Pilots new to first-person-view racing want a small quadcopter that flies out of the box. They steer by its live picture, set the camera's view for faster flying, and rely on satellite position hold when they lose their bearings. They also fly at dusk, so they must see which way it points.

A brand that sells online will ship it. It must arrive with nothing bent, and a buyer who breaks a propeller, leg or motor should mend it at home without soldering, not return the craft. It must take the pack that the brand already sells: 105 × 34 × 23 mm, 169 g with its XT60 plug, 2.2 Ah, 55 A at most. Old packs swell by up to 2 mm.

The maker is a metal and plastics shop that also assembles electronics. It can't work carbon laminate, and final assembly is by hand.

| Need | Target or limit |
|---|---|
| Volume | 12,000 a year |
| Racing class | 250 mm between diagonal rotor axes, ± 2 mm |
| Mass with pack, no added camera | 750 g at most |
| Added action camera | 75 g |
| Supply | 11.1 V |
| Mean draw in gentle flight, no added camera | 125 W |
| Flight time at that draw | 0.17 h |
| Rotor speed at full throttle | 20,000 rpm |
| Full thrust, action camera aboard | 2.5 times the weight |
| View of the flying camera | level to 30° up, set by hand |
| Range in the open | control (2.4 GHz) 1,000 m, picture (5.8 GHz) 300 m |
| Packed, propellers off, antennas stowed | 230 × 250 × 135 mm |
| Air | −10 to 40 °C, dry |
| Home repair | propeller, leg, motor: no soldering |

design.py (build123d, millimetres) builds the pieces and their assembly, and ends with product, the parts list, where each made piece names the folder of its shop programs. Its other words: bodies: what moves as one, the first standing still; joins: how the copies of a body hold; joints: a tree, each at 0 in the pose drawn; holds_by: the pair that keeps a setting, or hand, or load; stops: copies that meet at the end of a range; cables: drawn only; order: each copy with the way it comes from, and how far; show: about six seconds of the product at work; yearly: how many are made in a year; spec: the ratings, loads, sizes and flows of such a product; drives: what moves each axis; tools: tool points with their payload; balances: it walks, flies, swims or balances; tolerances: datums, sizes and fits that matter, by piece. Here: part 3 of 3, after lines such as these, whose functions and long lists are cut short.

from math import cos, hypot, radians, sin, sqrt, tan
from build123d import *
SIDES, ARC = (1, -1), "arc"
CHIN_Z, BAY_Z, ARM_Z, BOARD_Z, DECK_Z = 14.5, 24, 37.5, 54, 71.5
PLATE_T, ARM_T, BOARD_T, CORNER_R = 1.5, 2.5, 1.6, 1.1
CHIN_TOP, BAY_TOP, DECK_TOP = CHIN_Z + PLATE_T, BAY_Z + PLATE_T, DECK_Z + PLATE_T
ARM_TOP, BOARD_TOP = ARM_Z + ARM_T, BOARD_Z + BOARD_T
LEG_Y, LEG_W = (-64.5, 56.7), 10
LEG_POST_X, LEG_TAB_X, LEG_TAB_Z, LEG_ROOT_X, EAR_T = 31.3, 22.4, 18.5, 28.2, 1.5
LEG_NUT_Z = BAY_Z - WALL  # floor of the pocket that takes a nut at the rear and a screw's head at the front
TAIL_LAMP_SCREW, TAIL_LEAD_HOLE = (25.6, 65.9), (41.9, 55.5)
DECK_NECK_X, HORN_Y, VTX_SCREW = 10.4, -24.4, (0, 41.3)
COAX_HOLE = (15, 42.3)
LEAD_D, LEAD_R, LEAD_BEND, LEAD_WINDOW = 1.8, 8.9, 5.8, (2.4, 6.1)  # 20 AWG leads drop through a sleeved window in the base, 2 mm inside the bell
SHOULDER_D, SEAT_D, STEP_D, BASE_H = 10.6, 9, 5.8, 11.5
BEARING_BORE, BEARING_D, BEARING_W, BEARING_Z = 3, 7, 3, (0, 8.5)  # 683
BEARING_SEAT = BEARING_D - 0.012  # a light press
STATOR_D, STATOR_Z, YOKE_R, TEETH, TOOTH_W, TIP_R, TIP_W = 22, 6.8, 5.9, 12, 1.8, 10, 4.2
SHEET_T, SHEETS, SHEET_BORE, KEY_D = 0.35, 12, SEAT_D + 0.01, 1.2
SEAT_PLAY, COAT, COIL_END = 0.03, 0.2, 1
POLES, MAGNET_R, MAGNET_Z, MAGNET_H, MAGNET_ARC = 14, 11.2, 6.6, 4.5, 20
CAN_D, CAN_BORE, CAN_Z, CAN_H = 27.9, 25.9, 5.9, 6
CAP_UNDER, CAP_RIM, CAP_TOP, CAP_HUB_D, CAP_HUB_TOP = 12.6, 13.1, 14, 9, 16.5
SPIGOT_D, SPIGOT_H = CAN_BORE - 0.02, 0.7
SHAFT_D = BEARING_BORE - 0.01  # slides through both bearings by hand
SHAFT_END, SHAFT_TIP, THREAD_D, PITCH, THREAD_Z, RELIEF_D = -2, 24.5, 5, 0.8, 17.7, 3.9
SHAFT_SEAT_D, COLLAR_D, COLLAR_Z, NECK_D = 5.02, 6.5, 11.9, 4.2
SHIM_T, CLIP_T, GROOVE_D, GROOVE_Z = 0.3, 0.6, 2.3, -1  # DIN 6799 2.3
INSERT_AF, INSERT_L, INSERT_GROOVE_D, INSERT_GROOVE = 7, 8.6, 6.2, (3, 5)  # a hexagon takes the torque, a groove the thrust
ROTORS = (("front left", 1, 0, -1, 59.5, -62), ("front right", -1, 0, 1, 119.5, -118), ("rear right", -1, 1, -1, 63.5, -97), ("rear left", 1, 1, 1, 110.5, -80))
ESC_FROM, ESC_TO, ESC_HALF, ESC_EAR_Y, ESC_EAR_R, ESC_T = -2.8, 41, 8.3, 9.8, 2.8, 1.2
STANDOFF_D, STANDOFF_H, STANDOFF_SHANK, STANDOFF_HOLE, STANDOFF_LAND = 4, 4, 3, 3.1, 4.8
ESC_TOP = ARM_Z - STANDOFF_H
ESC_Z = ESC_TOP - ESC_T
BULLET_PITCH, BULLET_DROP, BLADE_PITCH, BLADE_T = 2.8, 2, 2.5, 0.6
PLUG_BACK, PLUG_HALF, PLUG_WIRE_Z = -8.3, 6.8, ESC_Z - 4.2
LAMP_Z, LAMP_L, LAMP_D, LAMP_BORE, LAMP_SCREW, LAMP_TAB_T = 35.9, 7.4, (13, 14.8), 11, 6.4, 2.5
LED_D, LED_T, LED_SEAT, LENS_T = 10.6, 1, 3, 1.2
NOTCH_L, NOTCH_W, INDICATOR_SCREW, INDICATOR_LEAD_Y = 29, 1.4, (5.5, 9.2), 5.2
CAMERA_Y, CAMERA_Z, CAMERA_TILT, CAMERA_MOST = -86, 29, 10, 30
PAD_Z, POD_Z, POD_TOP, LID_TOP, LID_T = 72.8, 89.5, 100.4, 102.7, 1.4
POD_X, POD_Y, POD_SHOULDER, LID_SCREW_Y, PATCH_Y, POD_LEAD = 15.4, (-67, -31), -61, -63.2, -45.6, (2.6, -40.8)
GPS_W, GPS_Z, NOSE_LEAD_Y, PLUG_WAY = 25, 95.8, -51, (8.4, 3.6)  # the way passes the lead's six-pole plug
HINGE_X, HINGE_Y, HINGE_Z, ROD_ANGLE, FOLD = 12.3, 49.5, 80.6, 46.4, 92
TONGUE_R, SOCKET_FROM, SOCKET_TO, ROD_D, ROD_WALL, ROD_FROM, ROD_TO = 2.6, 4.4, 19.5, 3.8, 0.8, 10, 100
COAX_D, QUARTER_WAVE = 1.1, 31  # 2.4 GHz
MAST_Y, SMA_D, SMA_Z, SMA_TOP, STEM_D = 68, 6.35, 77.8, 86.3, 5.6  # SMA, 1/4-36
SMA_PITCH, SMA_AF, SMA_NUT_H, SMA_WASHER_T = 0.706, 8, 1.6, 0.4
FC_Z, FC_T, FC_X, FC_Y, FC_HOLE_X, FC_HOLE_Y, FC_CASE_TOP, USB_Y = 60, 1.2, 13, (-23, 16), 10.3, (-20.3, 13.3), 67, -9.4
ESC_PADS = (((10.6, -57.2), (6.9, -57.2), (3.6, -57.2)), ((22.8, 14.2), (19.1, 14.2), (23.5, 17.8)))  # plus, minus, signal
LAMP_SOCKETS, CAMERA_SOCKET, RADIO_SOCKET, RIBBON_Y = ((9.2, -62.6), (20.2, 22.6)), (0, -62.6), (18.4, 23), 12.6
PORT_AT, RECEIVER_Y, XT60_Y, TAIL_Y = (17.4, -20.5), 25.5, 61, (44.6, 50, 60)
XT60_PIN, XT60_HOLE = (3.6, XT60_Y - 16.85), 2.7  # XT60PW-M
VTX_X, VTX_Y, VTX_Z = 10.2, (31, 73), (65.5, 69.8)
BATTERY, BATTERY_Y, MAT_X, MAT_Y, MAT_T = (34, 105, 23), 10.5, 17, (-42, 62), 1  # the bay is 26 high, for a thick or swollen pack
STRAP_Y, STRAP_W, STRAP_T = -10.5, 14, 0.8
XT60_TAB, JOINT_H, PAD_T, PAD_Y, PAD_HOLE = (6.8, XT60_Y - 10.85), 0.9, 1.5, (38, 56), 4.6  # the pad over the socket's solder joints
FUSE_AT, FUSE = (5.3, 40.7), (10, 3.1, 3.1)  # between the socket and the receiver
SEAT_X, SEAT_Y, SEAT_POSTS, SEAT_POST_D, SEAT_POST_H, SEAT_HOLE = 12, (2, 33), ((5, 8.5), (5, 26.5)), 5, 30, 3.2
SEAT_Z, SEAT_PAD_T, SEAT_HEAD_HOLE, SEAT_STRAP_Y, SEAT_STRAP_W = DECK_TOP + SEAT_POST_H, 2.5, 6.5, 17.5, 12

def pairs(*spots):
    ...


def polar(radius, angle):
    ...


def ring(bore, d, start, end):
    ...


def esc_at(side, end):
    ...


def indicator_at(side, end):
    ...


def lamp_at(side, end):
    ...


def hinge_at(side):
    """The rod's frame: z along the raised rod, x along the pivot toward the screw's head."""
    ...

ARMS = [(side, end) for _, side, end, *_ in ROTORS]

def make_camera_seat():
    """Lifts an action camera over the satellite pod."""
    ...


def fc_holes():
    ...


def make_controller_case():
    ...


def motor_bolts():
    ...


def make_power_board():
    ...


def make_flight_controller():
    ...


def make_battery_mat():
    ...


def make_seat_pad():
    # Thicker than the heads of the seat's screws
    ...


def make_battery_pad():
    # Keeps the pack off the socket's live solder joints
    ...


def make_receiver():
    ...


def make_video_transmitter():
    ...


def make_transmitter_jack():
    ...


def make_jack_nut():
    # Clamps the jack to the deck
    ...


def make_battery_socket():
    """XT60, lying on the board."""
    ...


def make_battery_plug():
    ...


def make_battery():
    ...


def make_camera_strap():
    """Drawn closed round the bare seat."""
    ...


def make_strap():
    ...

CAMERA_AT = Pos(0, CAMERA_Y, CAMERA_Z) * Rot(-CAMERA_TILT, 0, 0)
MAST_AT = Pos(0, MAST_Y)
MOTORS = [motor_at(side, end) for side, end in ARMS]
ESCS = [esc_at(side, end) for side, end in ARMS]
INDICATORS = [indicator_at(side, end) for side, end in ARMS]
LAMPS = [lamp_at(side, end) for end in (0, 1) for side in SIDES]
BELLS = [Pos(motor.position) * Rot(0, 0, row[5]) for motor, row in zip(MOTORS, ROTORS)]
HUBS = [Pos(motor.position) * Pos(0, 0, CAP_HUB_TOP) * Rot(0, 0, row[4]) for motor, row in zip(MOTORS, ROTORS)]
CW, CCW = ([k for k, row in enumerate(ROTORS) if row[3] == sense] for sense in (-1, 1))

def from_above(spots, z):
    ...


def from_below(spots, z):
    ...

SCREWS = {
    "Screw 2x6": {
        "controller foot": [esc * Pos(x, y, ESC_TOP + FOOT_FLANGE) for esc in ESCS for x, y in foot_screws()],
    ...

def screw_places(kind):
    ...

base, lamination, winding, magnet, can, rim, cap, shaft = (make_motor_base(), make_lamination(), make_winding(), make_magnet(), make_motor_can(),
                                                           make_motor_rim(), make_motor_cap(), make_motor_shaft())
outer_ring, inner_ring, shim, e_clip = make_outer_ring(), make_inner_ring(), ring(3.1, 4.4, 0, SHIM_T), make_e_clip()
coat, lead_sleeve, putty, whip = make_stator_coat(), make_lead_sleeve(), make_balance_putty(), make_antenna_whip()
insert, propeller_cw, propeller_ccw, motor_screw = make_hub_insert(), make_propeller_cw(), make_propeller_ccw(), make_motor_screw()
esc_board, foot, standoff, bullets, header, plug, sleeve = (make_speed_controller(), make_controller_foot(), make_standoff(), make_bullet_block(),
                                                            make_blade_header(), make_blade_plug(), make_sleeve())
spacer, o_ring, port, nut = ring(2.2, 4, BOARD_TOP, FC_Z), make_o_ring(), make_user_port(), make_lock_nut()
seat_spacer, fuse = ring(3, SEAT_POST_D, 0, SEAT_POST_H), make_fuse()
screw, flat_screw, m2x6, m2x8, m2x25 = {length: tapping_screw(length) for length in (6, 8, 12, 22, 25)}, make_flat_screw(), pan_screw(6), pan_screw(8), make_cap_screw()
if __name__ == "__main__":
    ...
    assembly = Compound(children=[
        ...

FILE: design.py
        *[place * Rot(0, 0, 360 / POLES * k) * magnet for place in BELLS for k in range(POLES)],  # Rotor magnet
        *[place * putty for place in BELLS],  # Balance putty
        *[place * Pos(0, 0, BEARING_Z[0] - SHIM_T) * shim for place in BELLS],  # Shim
        *[place * Pos(0, 0, GROOVE_Z + 0.03) * e_clip for place in BELLS],  # E-clip
        *[HUBS[k] * propeller_cw for k in CW],  # Propeller CW
        *[HUBS[k] * propeller_ccw for k in CCW],  # Propeller CCW
        *[HUBS[k] * insert for k in CW],  # Hub insert CW
        *[HUBS[k] * insert for k in CCW],  # Hub insert CCW
        *[place * at * motor_screw for place in MOTORS for at in from_below(motor_bolts(), -ARM_T)],  # Motor screw with thread lock
        *[place * Pos(0, 0, ESC_Z) * esc_board for place in ESCS],  # Speed controller
        *[place * foot for place in ESCS],  # Controller foot
        *[place * Pos(0, way * ESC_EAR_Y, ESC_TOP) * standoff for place in ESCS for way in SIDES],  # Standoff
        *[place * Pos(0, way * ESC_EAR_Y, ARM_TOP) * m2x6 for place in ESCS for way in SIDES],  # Standoff screw with thread lock
        *[place * bullets for place in ESCS],  # Bullet sockets
        *[place * header for place in ESCS],  # Blade header
        *[place * plug for place in ESCS],  # Blade plug
        *[place * sleeve for place in ESCS],  # Shrink sleeve
        *[place * m2x8 for place in from_above(pairs(TAIL_LAMP_SCREW), ARM_TOP)],  # Tail lamp screw
        *[place * m2x25 for place in from_above(pairs((LEG_TAB_X, LEG_Y[1])), ARM_TOP + 2)],  # Rear leg screw
        *[place * nut for place in from_below(pairs(TAIL_LAMP_SCREW), ARM_Z - LAMP_TAB_T) + from_below(pairs((LEG_TAB_X, LEG_Y[1])), LEG_NUT_Z)],  # Lock nut
        Pos(0, 0, BOARD_Z) * make_power_board(),  # Power board-1
        *[Pos(x, y, BOARD_TOP) * port for x, y in pairs(PORT_AT)],  # User port
        Pos(0, XT60_Y, BOARD_TOP) * make_battery_socket(),  # Battery socket-1
        *[place * fuse for place in from_above(pairs(FUSE_AT), BOARD_TOP)],  # Fuse
        *[Pos(x, y) * spacer for x, y in fc_holes()],  # Spacer
        Pos(0, 0, FC_Z) * make_flight_controller(),  # Flight controller-1
        Location() * make_controller_case(),  # Controller case-1
        Location() * make_receiver(),  # Receiver-1
        Location() * make_video_transmitter(),  # Video transmitter-1
        Location() * make_transmitter_jack(),  # Transmitter jack-1
        MAST_AT * Pos(0, 0, DECK_TOP) * ring(SMA_D + 0.15, 9, 0, SMA_WASHER_T),  # Jack lock washer-1
        MAST_AT * Pos(0, 0, DECK_TOP + SMA_WASHER_T) * make_jack_nut(),  # Jack nut-1
        Pos(*VTX_SCREW, DECK_TOP) * m2x6,  # Transmitter screw with thread lock-1
        Pos(0, 0, BAY_TOP) * make_battery_mat(),  # Battery mat-1
        Pos(0, 0, BOARD_Z - PAD_T) * make_battery_pad(),  # Battery pad-1
        Pos(0, BATTERY_Y, BAY_TOP + MAT_T) * make_battery(),  # Battery-1
        Pos(0, XT60_Y, BOARD_TOP) * make_battery_plug(),  # Battery plug-1
        Pos(0, STRAP_Y) * make_strap(),  # Battery strap-1
        *[place * seat_spacer for place in from_above(pairs(*SEAT_POSTS), DECK_TOP)],  # Seat spacer
        Pos(0, 0, SEAT_Z) * make_camera_seat(),  # Camera seat-1
        *[place * motor_screw for place in from_below(pairs(*SEAT_POSTS), DECK_Z) + from_above(pairs(*SEAT_POSTS), SEAT_Z + PLATE_T)],  # Seat screw with thread lock
        Pos(0, 0, SEAT_Z + PLATE_T) * make_seat_pad(),  # Seat pad-1
        Pos(0, SEAT_STRAP_Y) * make_camera_strap(),  # Camera strap-1
        *[place * screw[6] for place in screw_places("Screw 2x6")],  # Screw 2x6
        *[place * screw[8] for place in screw_places("Screw 2x8")],  # Screw 2x8
        *[place * screw[12] for place in screw_places("Screw 2x12")],  # Screw 2x12
        *[place * flat_screw for place in screw_places("Flat screw 2x12")],  # Flat screw 2x12
        *[place * screw[22] for place in screw_places("Screw 2x22")],  # Screw 2x22
        *[place * screw[25] for place in screw_places("Screw 2x25")],  # Screw 2x25
    ])


# ---------------------------------------------------------------- The product
def made(material, finish, *names, **more):
    return {name: {"folder": name.lower().replace(" ", "_"), "material": material, "finish": finish, **more} for name in names}


def bought(name, finish, material, grams, **more):
    return {"bought": name, "finish": finish, "material": material, "grams": grams, **more}


def thread(male, d, pitch, start, end):
    return {"male": male, "d": d, "pitch": pitch, "from": list(start), "to": list(end)}


def one(name, k=0):
    return f"{name}-{k + 1}"


def some(name, count, k=0):
    """The k-th lot of so many copies."""
    return [one(name, k * count + i) for i in range(count)]


def screws(*jobs):
    names = []
    for kind, lots in SCREWS.items():
        held = [job for job, places in lots.items() for _ in places]
        names += [one(kind, k) for k, job in enumerate(held) if job in jobs]
    return names


def handed(name, k):
    return one(f"{name} CW", CW.index(k)) if k in CW else one(f"{name} CCW", CCW.index(k))


BLACK, GREY, RED = "#232326 plastic", "#38383c plastic", "#f0402a plastic"
INSERT_THREAD = thread(False, THREAD_D, PITCH, (0, 0, 0), (0, 0, INSERT_L))
PIECES = {
    **made("aluminium 7075-T6", "black anodised", "Battery plate", "Front arm plate", "Rear arm", "Deck", "Chin plate", "Camera seat"),
    **made("PA6-GF30", BLACK, "Leg", "Front block", "Collar", "Side frame left", "Side frame right", "Arm clamp left", "Arm clamp right", "Tail block", "Lamp guard left",
           "Lamp guard right", "Antenna mount", "Antenna socket", "Lamp housing", "Controller foot", "Lead clip"),
    **made("PA6-GF30", GREY, "Propeller CW", "Propeller CCW"),
    **made("PC-ABS", GREY, "Nose", "Side cover left", "Side cover right", "Pedestal", "Pod tray", "Pod lid"),
    **made("PC-ABS", BLACK, "Camera case", "Controller case"),
    **made("ASA", BLACK, "Mushroom bowl", "Mushroom dome"),
    **made("ASA", RED, "Mushroom ring"),
    **made("PA6", BLACK, "Antenna rod"),
    **made("PC", "clear", "Lamp lens"),
    **made("PC", RED, "Indicator lens"),
    **made("rubber EPDM", "black rubber", "Battery mat", "Battery pad", "Seat pad"),
    **made("aluminium 6061-T6", "black anodised", "Motor base", "Motor cap"),
    **made("aluminium 6061-T6", "aluminium", "Motor rim"),
    **made("free-cutting steel 11SMnPb30", "blackened steel", "Rotor can"),
    # The clockwise shaft and its insert have a left-hand thread, which the list of threads can't say
    **made("stainless steel 420", "stainless steel", "Motor shaft CW", "Motor shaft CCW", threads=[thread(True, THREAD_D, PITCH, (0, 0, SHAFT_TIP), (0, 0, THREAD_Z))]),
    **made("electrical steel M270-35A", "steel", "Stator lamination"),
    **made("FR4", BLACK, "Power board", "Flight controller", "Speed controller", "Headlamp board", "Tail lamp board"),
    **made("FR4", RED, "Indicator strip"),
    "Stator coat": bought("insulating epoxy resin, class H, fused on as powder 0.2 mm thick", "#2f6b4a paint", "resin", 0.3),
    # The wire is bought and wound on the coated teeth, 11 turns each, in delta: 0.07 ohm between leads. Each coil is drawn as one body
    "Stator winding": bought("enamelled copper wire 0.425 mm, class 200, wound for a brushless motor of 2500 rpm/V, 11.1 V 15 A, sensorless", "#d8531e paint", "copper", 3.3),
    "Lead sleeve": bought("silicone sleeving 4 x 0.25", "black rubber", "silicone", 0.04),
    "Balance putty": bought("two-part epoxy balancing putty", "#3b5fa8 paint", "resin", 0.02),
    "Rotor magnet": bought("neodymium arc magnet N45SH 4.5 x 4.2 x 1.7", "nickel", "steel", 0.24),
    "Bearing outer ring": {"bought": "BEARING 683"},
    "Bearing inner ring": {"bought": "BEARING 683"},
    "Shim": bought("shim washer 3 x 4.4 x 0.3", "brass", "brass", 0.02),
    "E-clip": {"bought": "DIN6799 2.3"},
    "Hub insert CCW": bought("hexagonal brass moulding insert M5, 7 across flats", "brass", "brass", 1.5, threads=[INSERT_THREAD]),
    "Hub insert CW": bought("hexagonal brass moulding insert M5, 7 across flats, left-hand", "brass", "brass", 1.5, threads=[INSERT_THREAD]),
    "Motor screw with thread lock": {"bought": "ISO7380 M3x6", "finish": "blackened steel"},
    "Seat screw with thread lock": {"bought": "ISO7380 M3x6", "finish": "blackened steel"},
    "Seat spacer": bought("aluminium spacer M3 x 30, 5 mm round, tapped through", "black anodised", "aluminium", 1.2, threads=[thread(False, 3, 0.5, (0, 0, 0), (0, 0, SEAT_POST_H))]),
    "Standoff screw with thread lock": {"bought": "ISO7045 M2x6", "finish": "blackened steel"},
    "Transmitter screw with thread lock": {"bought": "ISO7045 M2x6", "finish": "blackened steel"},
    "Tail lamp screw": {"bought": "ISO7045 M2x8", "finish": "blackened steel"},
    "Rear leg screw": {"bought": "ISO4762 M2x25", "finish": "blackened steel"},
    "Lock nut": {"bought": "ISO10511 M2", "finish": "blackened steel"},
    "Friction ring": {"bought": "ORING 6x1.5"},
    "Pivot sleeve": bought("brass spacer 2.1 x 3 x 3", "brass", "brass", 0.09),
    "Washer": {"bought": "ISO7089 M2", "finish": "blackened steel"},
    **{kind: {"bought": "TAPPING " + kind.split()[1], "finish": "blackened steel"} for kind in SCREWS if kind.startswith("Screw")},
    "Flat screw 2x12": bought("wafer-head thread-forming screw 2 x 12, head 4 x 0.5", "blackened steel", "steel", 0.25, threads=[thread(True, 2, -0.9, (0, 0, 0), (0, 0, -12))]),
    "Standoff": bought("brass solder-in standoff M2 x 4", "brass", "brass", 0.35, threads=[thread(False, 2, 0.4, (0, 0, STANDOFF_H), (0, 0, -ESC_T - 0.4))]),
    "Spacer": bought("nylon spacer 2.2 x 4 x 4.4", BLACK, "PA6", 0.05),
    "Bullet sockets": bought("three-way 2 mm bullet socket connector with solder tails, 20 A", BLACK, "PA6", 1.3),
    "Blade header": bought("five-way blade connector, 2.5 mm pitch, 10 A a blade", BLACK, "PA6", 0.9),
    "Blade plug": bought("five-way keyed and latching blade plug, 2.5 mm pitch, 10 A a blade", BLACK, "PA6", 1),
    "Shrink sleeve": bought("heat-shrink sleeve 14 mm", BLACK, "PVC", 0.4, flexible=True),
    "User port": bought("three-pin shrouded connector, 2.54 mm pitch", BLACK, "PA6", 0.6),
    "Battery socket": bought("XT60PW-M battery connector, 60 A", "#e8b920 plastic", "PA6", 4),
    "Fuse": bought("surface-mount fuse 40 A, 10 x 3.1 x 3.1", "#d9d4c6 plastic", "glass", 0.3),
    "Battery plug": bought("XT60 plug of the battery's lead, 60 A", "#e8b920 plastic", "PA6", 3.5),
    # As on racing craft, the pack has no fuse or protection chip: the buzzer warns under 10.8 V. Its balance lead is left off
    "Battery": bought("lithium polymer battery 3S 11.1 V 2.2 Ah 25C with balance lead", BLACK, "PVC", 165.5),
    "Battery strap": bought("hook-and-loop battery strap 14 mm", "black fabric", "fabric", 2.5, flexible=True),
    "Camera strap": bought("hook-and-loop strap 12 mm", "black fabric", "fabric", 2, flexible=True),
    "Camera": bought("800 TVL board camera with M12 lens, 12 V 1 W", "#141416 plastic", "ABS", 12),
    "Satellite module": bought("GPS and GLONASS module with patch antenna and compass, 5 V 0.25 W", "#b98a62 plastic", "glass", 14),
    "Receiver": bought("2.4 GHz diversity receiver module, 5 V 0.3 W", BLACK, "ABS", 5),
    "Video transmitter": bought("5.8 GHz video transmitter module with display overlay, 12 V 2 W", BLACK, "aluminium", 10,
                                threads=[thread(False, 2, 0.4, (*VTX_SCREW, DECK_Z), (*VTX_SCREW, VTX_Z[0] + 0.6))]),
    "Transmitter jack": bought("5.8 GHz video transmitter module with display overlay, 12 V 2 W", "gold", "brass", 3.5,
                               threads=[thread(True, SMA_D, SMA_PITCH, (0, MAST_Y, SMA_Z + 4.4), (0, MAST_Y, DECK_Z + 0.8))]),
    "Jack nut": bought("SMA panel nut 1/4-36, 8 across flats", "blackened steel", "steel", 0.3, threads=[thread(False, SMA_D, SMA_PITCH, (0, 0, 0), (0, 0, SMA_NUT_H))]),
    "Jack lock washer": bought("SMA toothed lock washer 6.5 x 9 x 0.4", "blackened steel", "steel", 0.1),
    "Antenna whip": bought("2.4 GHz sleeve dipole antenna on 1.13 mm coaxial lead", "brass", "brass", 0.5),
    "Antenna plug": bought("SMA plug on a sleeved semi-rigid coaxial stem", "gold", "brass", 2.6, threads=[thread(False, SMA_D, SMA_PITCH, (0, 0, SMA_Z), (0, 0, SMA_Z + 4.4))]),
    "Antenna stem": bought("SMA plug on a sleeved semi-rigid coaxial stem", BLACK, "copper", 1.6),
    "Cloverleaf": bought("5.8 GHz cloverleaf antenna element", "brass", "brass", 0.9)}

UP, UNDER, AHEAD, BEHIND = [0, 0, 1], [0, 0, -1], [0, -1, 0], [0, 1, 0]
ROTOR_NAMES = [f"{row[0]} rotor" for row in ROTORS]
ANTENNA_NAMES = ["left antenna", "right antenna"]
LAMP_BOARDS = some("Headlamp board", 2) + some("Tail lamp board", 2)


def point(place, x=0, y=0, z=0):
    return [round(v, 3) for v in (place * Pos(x, y, z)).position]


def heading(place, x, y, z):
    return [round(v, 4) for v in (place * Pos(x, y, z)).position - place.position]


def put(copies, way=None, travel=40, **more):
    return {"put": [copies] if isinstance(copies, str) else copies, **({"from": way, "travel": travel} if way else {}), **more}


def group(name, *steps):
    return {"group": name, "steps": list(steps)}


def rotor_copies(k):
    return [handed("Motor shaft", k), handed("Propeller", k), handed("Hub insert", k), *some("Rotor magnet", POLES, k), *some("Bearing inner ring", 2, k),
            *(one(name, k) for name in ("Motor cap", "Rotor can", "Motor rim", "Balance putty", "Shim", "E-clip"))]


def arm_joins(k):
    base, can, board, sheets = one("Motor base", k), one("Rotor can", k), one("Speed controller", k), some("Stator lamination", SHEETS, k)
    plate = "Front arm plate-1" if ARMS[k][1] == 0 else one("Rear arm", ARMS[k][0] < 0)
    return [*([sheet, other, "glue"] for sheet, under in zip(sheets[1:], sheets) for other in (under, base)), [sheets[0], base, "glue"],
            [one("Stator coat", k), sheets[0], "glue"], [one("Stator winding", k), one("Stator coat", k), "tie"], [one("Lead sleeve", k), base, "glue"],
            [one("Balance putty", k), one("Motor rim", k), "glue"],
            *([outer, base, "press"] for outer in some("Bearing outer ring", 2, k)),
            *([part, can, "glue"] for part in (one("Motor cap", k), one("Motor rim", k), *some("Rotor magnet", POLES, k))),
            [handed("Motor shaft", k), one("Motor cap", k), "press"], [one("E-clip", k), handed("Motor shaft", k), "snap"],
            [handed("Propeller", k), handed("Hub insert", k), "overmould"],
            *([part, board, "solder"] for part in (*some("Standoff", 2, k), one("Blade header", k), one("Bullet sockets", k))),
            # The sleeve is shrunk on
            [one("Blade plug", k), one("Blade header", k), "snap"], [one("Shrink sleeve", k), board, "clamp"], [one("Indicator strip", k), plate, "glue"],
            [LAMP_BOARDS[k], one("Lamp housing", k), "glue"], [one("Lamp lens", k), one("Lamp housing", k), "glue"]]

def unit_steps(k):
    """What is built aside for each arm: bell, stator, motor, speed controller, lamp, propeller."""
    rings = [list(pair) for pair in zip(some("Bearing outer ring", 2, k), some("Bearing inner ring", 2, k))]
    beam = heading(LAMPS[k], 0, -1, 0)
    first, *sheets = some("Stator lamination", SHEETS, k)
    return [
        # The finished bell is balanced on its shaft to G6.3
        group(f"bell {k + 1}", put(one("Motor cap", k)), put(handed("Motor shaft", k), UNDER), put(one("Rotor can", k), UNDER), put(some("Rotor magnet", POLES, k), UNDER),
              put(one("Motor rim", k), UNDER), put(one("Balance putty", k), in_place="poured")),
        # The sheets carry bonding varnish: they are stacked on a keyed mandrel and baked to a pack, which is coated, wound and tested at 500 V
        group(f"stator {k + 1}", put(first), *(put(sheet, UP, 15) for sheet in sheets), put(one("Stator coat", k), in_place="poured"), put(one("Stator winding", k), in_place="wound")),
        # The bearings are pressed into the bare base by their outer rings. The oiled shaft slides through them, and is kept by its shoulder, the shim and the clip
        group(f"motor {k + 1}", put(one("Motor base", k)), put(rings[0], UNDER), put(rings[1], UP), put(f"@stator {k + 1}", UP), put(one("Lead sleeve", k), UNDER),
              put(f"@bell {k + 1}", UP), put(one("Shim", k), UNDER), put(one("E-clip", k), heading(BELLS[k], -1, 0, 0), 20)),
        # All soldering is done before the sleeve is threaded on, at twice its size, and shrunk
        group(f"controller {k + 1}", put(one("Speed controller", k)), put(some("Standoff", 2, k), UP), put([one("Blade header", k), one("Bullet sockets", k)], UNDER),
              put(one("Shrink sleeve", k), in_place="threaded"), put(one("Controller foot", k), UP), put(screws("controller foot")[2 * k:2 * k + 2], UP)),
        group(f"lamp {k + 1}", put(one("Lamp housing", k)), put(LAMP_BOARDS[k], beam), put(one("Lamp lens", k), beam)),
        group(f"propeller {k + 1}", put(handed("Hub insert", k)), put(handed("Propeller", k), UP))]


def arm_steps(k):
    side, end = ARMS[k]
    clip = 2 * end + (side < 0)
    return [put(one("Indicator strip", k), UP), put(one("Indicator lens", k), heading(INDICATORS[k], 0, -1, 0), 20), put(screws("indicator")[k], UP),
            put(one("Lead clip", clip), UNDER), put(screws("lead clip")[clip], UP),
            put(f"@motor {k + 1}", UP), put(some("Motor screw with thread lock", 4, k), UNDER),
            put(f"@controller {k + 1}", UNDER), put([*some("Standoff screw with thread lock", 2, k), screws("controller end")[k]], UP)]


def from_both_sides(left, right, travel=30):
    return [put(left, [1, 0, 0], travel), put(right, [-1, 0, 0], travel)]


ORDER = [
    *(step for k in range(4) for step in unit_steps(k)),
    *(group(f"rear arm {n + 1}", put(one("Rear arm", n)), put(f"@lamp {n + 3}", UNDER), put(one("Tail lamp screw", n), UP), put(one("Lock nut", n), UNDER)) for n in (0, 1)),
    *(group(f"rod {n + 1}", put(one("Antenna rod", n)), put(one("Antenna whip", n), heading(hinge_at(side), 0, 0, -1), 100)) for n, side in enumerate(SIDES)),
    group("deck", put("Deck-1"), put(some("Seat spacer", 4), UP), put(some("Seat screw with thread lock", 4), UNDER), put(["Video transmitter-1", "Transmitter jack-1"], UNDER), put(["Jack lock washer-1", "Transmitter screw with thread lock-1"], UP), put("Jack nut-1", UP)),
    group("camera unit", put("Camera case-1"), put("Camera-1", heading(CAMERA_AT, 0, 1, 0)), put(screws("camera"), heading(CAMERA_AT, 0, -1, 0)),
          *from_both_sides(*some("Pivot sleeve", 2)), *from_both_sides(*some("Friction ring", 2)), *from_both_sides("Lamp guard left-1", "Lamp guard right-1"),
          *from_both_sides(*some("Washer", 2)), *from_both_sides(*screws("camera pivot")),
          put("Chin plate-1", UNDER), put(screws("chin"), UNDER), put("@lamp 1", UP), put("@lamp 2", UP)),
    # The speed controllers' leads, with their plugs, are soldered to the power board on the bench
    group("electronics", put("Power board-1"), put([*some("User port", 2), "Battery socket-1", *some("Fuse", 2), "Receiver-1", *some("Spacer", 4)], UP), put("Flight controller-1", UP),
          put("Controller case-1", UP), put([*screws("flight controller"), "Battery pad-1"], UNDER)),
    group("antennas", put("Antenna mount-1"), *(put(copy, heading(hinge_at(side), *way), travel) for n, side in enumerate(SIDES) for copy, way, travel in
                                                ((one("Antenna socket", n), (0, 0, 1), 20), (screws("hinge")[n], (1, 0, 0), 10), (f"@rod {n + 1}", (0, 0, 1), 20)))),
    group("mushroom", put(["Antenna plug-1", "Antenna stem-1"]), *(put(copy, UP) for copy in ("Mushroom bowl-1", "Cloverleaf-1", "Mushroom ring-1", "Mushroom dome-1"))),
    put("Battery plate-1"), put(["Battery mat-1", "Front block-1", "Side frame left-1", "Side frame right-1"], UP),
    # Each bare arm goes on its pegs and is screwed down before the next
    put("Front arm plate-1", UP), put("Collar-1", UP), put(screws("collar"), UNDER),
    *(step for n, hand in enumerate(("left", "right")) for step in (put(f"@rear arm {n + 1}", UP), put(f"Arm clamp {hand}-1", UP), put(screws("clamp")[n], UNDER))),
    *(step for k in range(4) for step in arm_steps(k)),
    put(some("Leg", 4), UNDER), put([*screws("front leg"), *some("Lock nut", 2, 1)], UNDER), put([*screws("leg"), *some("Rear leg screw", 2)], UP),
    put("@camera unit", UNDER), put("Battery strap-1", in_place="threaded"),
    put("@electronics", UP), put(screws("power board"), UP), put("Tail block-1", UP), put(screws("tail block"), UP),
    *(put(one("Blade plug", k), path=[[0, 0, -8], [side * 25, 0, 0]]) for k, (side, _) in enumerate(ARMS)),
    put(["Side cover left-1", "Side cover right-1"], UP, 60), *from_both_sides(*screws("cover"), 12), put("Nose-1", UP), put(screws("nose"), UP),
    put("@deck", UP), put(screws("deck"), UP),
    put("Camera seat-1", UP), put(some("Seat screw with thread lock", 4, 1), UP), put("Seat pad-1", UP), put("Camera strap-1", in_place="threaded"),
    put("@antennas", UP), put(screws("antenna mount"), UP),
    put("Pedestal-1", UP), put("Pod tray-1", UP), put(screws("pod"), UP), put("Satellite module-1", UP), put("Pod lid-1", UP), put(screws("lid"), UP),
    put("@mushroom", UP), put("Battery-1", BEHIND, 130), put("Battery plug-1", BEHIND, 20), *(put(f"@propeller {k + 1}", UP) for k in range(4))]


def cable(d, colour, spots, start, end, side=1, carried=()):
    """A lead through its points, leaving and arriving along the two directions; side -1 mirrors it; carried: the bodies of its last points."""
    spots = [Vector(p) for p in spots]
    ways = [Vector(start), *((b - a).normalized() + (c - b).normalized() for a, b, c in zip(spots, spots[1:], spots[2:])), Vector(end)]
    on = [*["frame"] * (len(spots) - len(carried)), *carried]
    flip = lambda v: [round(side * v.X, 3), round(v.Y, 3), round(v.Z, 3)]
    return {"d": d, "finish": f"{colour} rubber", "through": [[body, flip(p), flip(way.normalized())] for body, p, way in zip(on, spots, ways)]}


def motor_leads(k):
    """Straight down from the winding through the base's window and the arm's slot, then round to the bullet sockets."""
    motor, esc, mouth, leads = MOTORS[k], ESCS[k], ESC_Z - BULLET_DROP, []
    sense = ROTORS[k][3]  # on a clockwise motor the red and the black lead change places, which reverses its field
    for n, colour in ((-sense, "red"), (0, "blue"), (sense, "black")):
        drop = [Vector(point(motor, -LEAD_R, LEAD_D * n, z)) for z in (STATOR_Z - COIL_END, 0, mouth + LEAD_BEND - ARM_TOP)]
        run = (Vector(point(esc, ESC_TO + 1, BULLET_PITCH * n, mouth + LEAD_BEND)) - drop[-1]).normalized()
        bend = [drop[-1] + run * (LEAD_BEND - along) - Vector(0, 0, down) for along, down in (polar(LEAD_BEND, angle) for angle in (30, 60, 90))]
        leads.append(cable(LEAD_D, colour, [*drop, *bend, point(esc, ESC_TO - 3, BULLET_PITCH * n, mouth)], UNDER, heading(esc, -1, 0, 0)))
    return leads


def side_leads(side):
    """Speed controllers, lamps and the receiver's antenna on one side."""
    front, rear = ESC_PADS
    socket_z, hinge = BOARD_Z - 1.6, hinge_at(1)
    (front_x, front_y), (rear_x, rear_y) = LAMP_SOCKETS
    strips = [indicator_at(1, end) for end in (0, 1)]
    under_strip = [[point(at, 0, INDICATOR_LEAD_Y, ARM_TOP), point(at, 0, INDICATOR_LEAD_Y + 0.7, ARM_Z), point(at, 0, INDICATOR_LEAD_Y + 3.4, ARM_Z - 1.5), point(at, 0, 13, ARM_Z - 1.2)] for at in strips]
    leads = []
    for n, (d, colour, blade) in enumerate(((1.7, "red", 1.5), (1.7, "black", -1.5), (0.9, "white", 0))):
        leads.append(cable(d, colour, [point(esc_at(1, 0), -4 - 1.7 * n, 6.4, PLUG_WIRE_Z), (23 - n, -72.2 - 0.9 * n, 29.6 + 1.4 * n), (16.2 - 2.6 * n, -66.5 - n, 36), (front[n][0] + 1, -60.6, 45), (*front[n], BOARD_Z)],
                           BEHIND, UP, side))
        leads.append(cable(d, colour, [point(esc_at(1, 1), PLUG_BACK + 0.1, side * blade * BLADE_PITCH, PLUG_WIRE_Z), (28.6 + 1.7 * n, 34.6 - n, 31.4), (28.2 + 1.8 * n, 28.4, 38.8), (25 - (3 if n == 1 else -n), 19.6 + n, 46), (*rear[n], BOARD_Z)],
                           heading(esc_at(1, 1), -1, 0, 0), UP, side))
    lamp_back = lambda end: point(lamp_at(1, end), -2.6, -LED_SEAT, -2.3)
    to_front_socket = lambda x: [(x + 8.4, -72.6, 36.4), (x + 6, -70.6, 43), (x + 1.5, -71, 50), (x, front_y - 2.4, socket_z)]
    to_rear_socket = lambda n: [(30.2 + 1.6 * n, 30.2, 39), (28 + n, 26.6, 44.6), (rear_x + 2.6, rear_y + 1.6 - 2 * n, 46.2), (rear_x, rear_y + 1 - 2 * n, BOARD_Z - 4)]
    return [*leads,
            cable(1.2, "black", [lamp_back(0), (23.9, -105, 33.6), (23.6, -100, 33.6), (25.4, -93.4, 34.6), (23.6, -82, 35), *to_front_socket(front_x - 1)], BEHIND, BEHIND, side),
            cable(1.2, "black", [*under_strip[0], (49, -83.4, 36.4), (39.1, -81.85, 36.6), (33, -82.2, 36.4), (27, -80.2, 36.2), *to_front_socket(front_x + 1)], UNDER, BEHIND, side),
            cable(1.2, "black", [lamp_back(1), (29.4, 69.6, 33.6), (35, 64.6, 34.6), (41.4, 58, 36.2), (41, 48, 35.8), (34.6, 38, 35), (31, 32.6, 35.8), *to_rear_socket(0)], AHEAD, UP, side),
            cable(1.2, "black", [*under_strip[1], (52, 53, 36.4), (45.6, 42, 36.2), (43.4, 34.4, 36.4), (38.8, 31.9, 36.6), (34.6, 32.4, 36.4), *to_rear_socket(1)], UNDER, UP, side),
            cable(COAX_D, "black", [(11, RECEIVER_Y + 13, 59.4), (13.8, 42.2, 64), (*COAX_HOLE, DECK_Z + 0.7), (15.5, 41.6, 80.4), (16.2, 43, 84),
                                    *(point(hinge, 0, y, z) for y, z in ((3.6, 6.5), (1.05, 7.55), (0, ROD_FROM + 0.1)))],
                  (0.3, 1, 0.4), heading(hinge, 0, 0, 1), side, [ANTENNA_NAMES[side < 0]] * 3)]


# Rails: the pack gives 11.1 V, 55 A at most, through the XT60 to the power board's planes; there is no switch, and the plug cuts all power.
#   Behind the socket the plus plane is split: a 40 A fuse feeds each side's two speed controllers, and the left one the electronics too.
#   11.1 V: four speed controllers (13 A each at full throttle, which they cap at 20,000 rpm, by the red and black leads and the blade plug), camera 0.1 A, video transmitter 0.2 A.
#   These last two share a 1 A fuse on the board, as a 40 A one can't guard their thin leads.
#   5 V, 2 A, from the board's first converter: flight controller (flat cable), receiver, satellite module (by the controller).
#   5 V, 2 A, from its second, which limits its own current: lamps, user ports, buzzer. A short there leaves the craft flying.
#   On USB the flight controller's logic runs alone: a diode keeps the port's 5 V out of the flat cable.
# Each motor has its own speed controller (three leads to the bullet sockets), which takes its throttle by the white lead and senses the rotor by back-EMF.
# The gyroscope and barometer are on the flight controller; the compass is in the satellite module. Tail lamps, indicators and buzzer have MOSFETs on the power board.
# The leads of lamps, indicators and modules have two to six cores, and the flat cable sixteen; each is drawn as one, without its small plug
CABLES = [
    *(lead for k in range(4) for lead in motor_leads(k)), *(lead for side in SIDES for lead in side_leads(side)),
    *(cable(1.1, colour, [(n - 1, CAMERA_SOCKET[1] - 2.4, BOARD_Z - 1.6), (n - 6, -73.6 + n, 52.4 - n), (1.6 * n - 15.8, -75.4, 47.6 - n), (1.6 * n - 16.6, -73.6, 40.6), (1.6 * n - 13, -74.6, 32.4),
                          point(CAMERA_AT, 1.6 * n - 10, 3.6, 0)], AHEAD, heading(CAMERA_AT, 0, -1, 0), carried=["camera"]) for n, colour in enumerate(("red", "yellow", "black"))),
    *(cable(3.2, colour, [(side * 6, BATTERY_Y + BATTERY[1] / 2, 38), (side * 4.8, 80.4, 47.4), (side * XT60_PIN[0], XT60_Y + 8.4, BOARD_TOP + 4)], BEHIND, AHEAD)
      for side, colour in ((1, "red"), (-1, "black"))),
    cable(1.6, "black", [(POD_LEAD[0], POD_LEAD[1] + 0.6, GPS_Z), (*POD_LEAD, POD_Z), (3.9, -46.6, 80.5), (0, NOSE_LEAD_Y, 72.5), (2, -48.6, 63.6), (4.2, -42, 61.4), (2, -30, 62.4), (0, FC_Y[0], 62.6)], UNDER, BEHIND),
    cable(0.3, "white", [(0, FC_Y[1], FC_Z + FC_T + 1), (0, FC_Y[1] + 4.6, 59.4), (0, RIBBON_Y + 3.4, BOARD_TOP + 1)], BEHIND, AHEAD),
    cable(1.2, "black", [(*RADIO_SOCKET, BOARD_TOP + 4), (17.4, 26.4, 63.6), (15.6, 30.6, 62), (12.5, 31.6, 59.6)], UP, (-1, 0, -0.4)),
    cable(1.2, "black", [(*RADIO_SOCKET, BOARD_TOP + 4), (17.2, 27, 64.6), (14.4, 32.4, 66.8), (VTX_X, 34.6, 67.6)], UP, (-1, 0.2, 0), -1)]

# The air gap is 0.2 and the shaft's end play 0.1: the faces that set them are held close
BEARING_LAND, TUBE_R = (BEARING_SEAT + STEP_D) / 4, (SEAT_D - SEAT_PLAY) / 2
TOLERANCES = {
    "Motor base": {"general": "ISO 2768-mK", "datums": [[BEARING_LAND, 0, BEARING_Z[1]], [0, 0, BEARING_Z[1] + BEARING_W / 2]],
                   "features": [*({"at": [BEARING_SEAT / 2, 0, z + BEARING_W / 2], "size": "JS6"} for z in BEARING_Z),
                                {"at": [TUBE_R, 0, STATOR_Z + 2], "size": "h7", "position": 0.03}, {"at": [BEARING_LAND, 0, BEARING_Z[0] + BEARING_W], "place": 0.025}]},
    **{name: {"general": "ISO 2768-mK", "datums": [[(SHAFT_D + NECK_D) / 4, 0, BASE_H], [SHAFT_D / 2, 0, BASE_H / 2]],
              "features": [{"at": [SHAFT_D / 2, 0, BASE_H / 2], "size": "h5"}, {"at": [(SHAFT_D + GROOVE_D) / 4, 0, GROOVE_Z], "place": 0.025}]} for name in ("Motor shaft CW", "Motor shaft CCW")},
    "Motor cap": {"general": "ISO 2768-mK", "datums": [[(THREAD_D + COLLAR_D) / 4, 0, CAP_UNDER], [THREAD_D / 2, 0, CAP_TOP]],
                  "features": [{"at": [THREAD_D / 2, 0, CAP_TOP], "size": "H7"}, {"at": [SPIGOT_D / 2, 0, CAN_Z + CAN_H - SPIGOT_H / 2], "size": "h7", "position": 0.03}]},
    "Rotor can": {"general": "ISO 2768-mK", "datums": [[(CAN_BORE + CAN_D) / 4, 0, CAN_Z + CAN_H], [CAN_BORE / 2, 0, CAN_Z + CAN_H / 2]],
                  "features": [{"at": [CAN_BORE / 2, 0, CAN_Z + CAN_H / 2], "size": "H7"}]},
    "Motor rim": {"general": "ISO 2768-mK", "datums": [[(CAN_BORE + CAN_D) / 4, 0, CAN_Z], [SPIGOT_D / 2, 0, CAN_Z + SPIGOT_H / 2]],
                  "features": [{"at": [SPIGOT_D / 2, 0, CAN_Z + SPIGOT_H / 2], "size": "h7"}]}}

TURNS = {name: 1440 * row[3] for name, row in zip(ROTOR_NAMES, ROTORS)}
product = {
    "name": "FPV racing quadcopter drone",
    "yearly": 12000,
    "pieces": PIECES,
    "bodies": {"frame": ["Battery plate-1"],
               **{name: rotor_copies(k) for k, name in enumerate(ROTOR_NAMES)},
               "camera": ["Camera case-1", "Camera-1", *some("Pivot sleeve", 2), *some("Washer", 2), *screws("camera", "camera pivot")],
               **{name: [one("Antenna socket", n), one("Antenna rod", n), one("Antenna whip", n)] for n, name in enumerate(ANTENNA_NAMES)}},
    "joins": [*(join for k in range(4) for join in arm_joins(k)),
              *([copy, "Power board-1", "solder"] for copy in (*some("User port", 2), "Battery socket-1", *some("Fuse", 2))),
              *([one("Antenna rod", n), one(other, n), "glue"] for n in (0, 1) for other in ("Antenna socket", "Antenna whip")),
              # Modules and rubber sheets are stuck on with double-sided tape
              ["Receiver-1", "Power board-1", "glue"], ["Satellite module-1", "Pod tray-1", "glue"], ["Battery mat-1", "Battery plate-1", "glue"], ["Battery pad-1", "Power board-1", "glue"],
              ["Seat pad-1", "Camera seat-1", "glue"], ["Camera strap-1", "Camera seat-1", "tie"],
              # The strap closes by hook and loop once the pack is in, and the plug is held by its contacts' springs
              ["Battery strap-1", "Battery plate-1", "tie"], ["Battery strap-1", "Battery-1", "tie"], ["Battery plug-1", "Battery socket-1", "press"],
              ["Cloverleaf-1", "Antenna stem-1", "solder"], ["Mushroom bowl-1", "Antenna stem-1", "glue"],
              # Ultrasonic welds; their ridges are drawn melted flat
              ["Mushroom ring-1", "Mushroom bowl-1", "weld"], ["Mushroom dome-1", "Mushroom ring-1", "weld"]],
    "joints": [*({"name": name, "type": "hinge", "on": "frame", "moves": name, "at": point(MOTORS[k], z=BEARING_Z[1]), "axis": UP} for k, name in enumerate(ROTOR_NAMES)),
               {"name": "camera tilt", "type": "hinge", "on": "frame", "moves": "camera", "at": point(CAMERA_AT), "axis": [-1, 0, 0],
                "range": [-CAMERA_TILT, CAMERA_MOST - CAMERA_TILT], "holds_by": ["Friction ring-1", "Camera case-1"]},
               *({"name": name, "type": "hinge", "on": "frame", "moves": name, "at": point(hinge_at(side)), "axis": heading(hinge_at(side), -side, 0, 0),
                  "range": [0, FOLD], "holds_by": [one("Antenna socket", n), "Antenna mount-1"]} for n, (name, side) in enumerate(zip(ANTENNA_NAMES, SIDES)))],
    "stops": [*({"joint": "camera tilt", "at": at, "between": ["Camera case-1", "Lamp guard left-1"]} for at in (-CAMERA_TILT, CAMERA_MOST - CAMERA_TILT)),
              *({"joint": name, "at": 0, "between": [one("Antenna socket", n), "Antenna mount-1"]} for n, name in enumerate(ANTENNA_NAMES))],
    # 3.8 mN m an ampere. At 20,000 rpm a propeller of 75 mm pitch takes 0.049 N m and lifts 4.6 N; hovering takes 0.017 N m at 11,800 rpm
    "drives": [{"joint": name, "by": [one("Stator winding", k), one("Rotor can", k)], "rated": 0.03, "peak": 0.055, "speed": 120000} for k, name in enumerate(ROTOR_NAMES)],
    "tools": [{"on": "Camera seat-1", "at": [0, SEAT_STRAP_Y, SEAT_Z + PLATE_T], "payload_kg": 0.075}],
    "tolerances": TOLERANCES,
    "balances": True,
    "cables": CABLES,
    "order": ORDER,
    "show": [{"move": {name: FOLD for name in ANTENNA_NAMES}, "seconds": 0.7}, {"move": {name: 0 for name in ANTENNA_NAMES}, "seconds": 0.8},
             {"move": {"camera tilt": CAMERA_MOST - CAMERA_TILT}, "seconds": 0.7}, {"light": True, "seconds": 0.4},
             {"move": TURNS, "seconds": 3.2, "steady": True}, {"move": {"camera tilt": 0}, "seconds": 0.5}],
    "spec": {"grams": 649, "volts": 11.1, "watts": 125, "run_hours": 0.17, "celsius": [-10, 40], "rpm": 20000}}
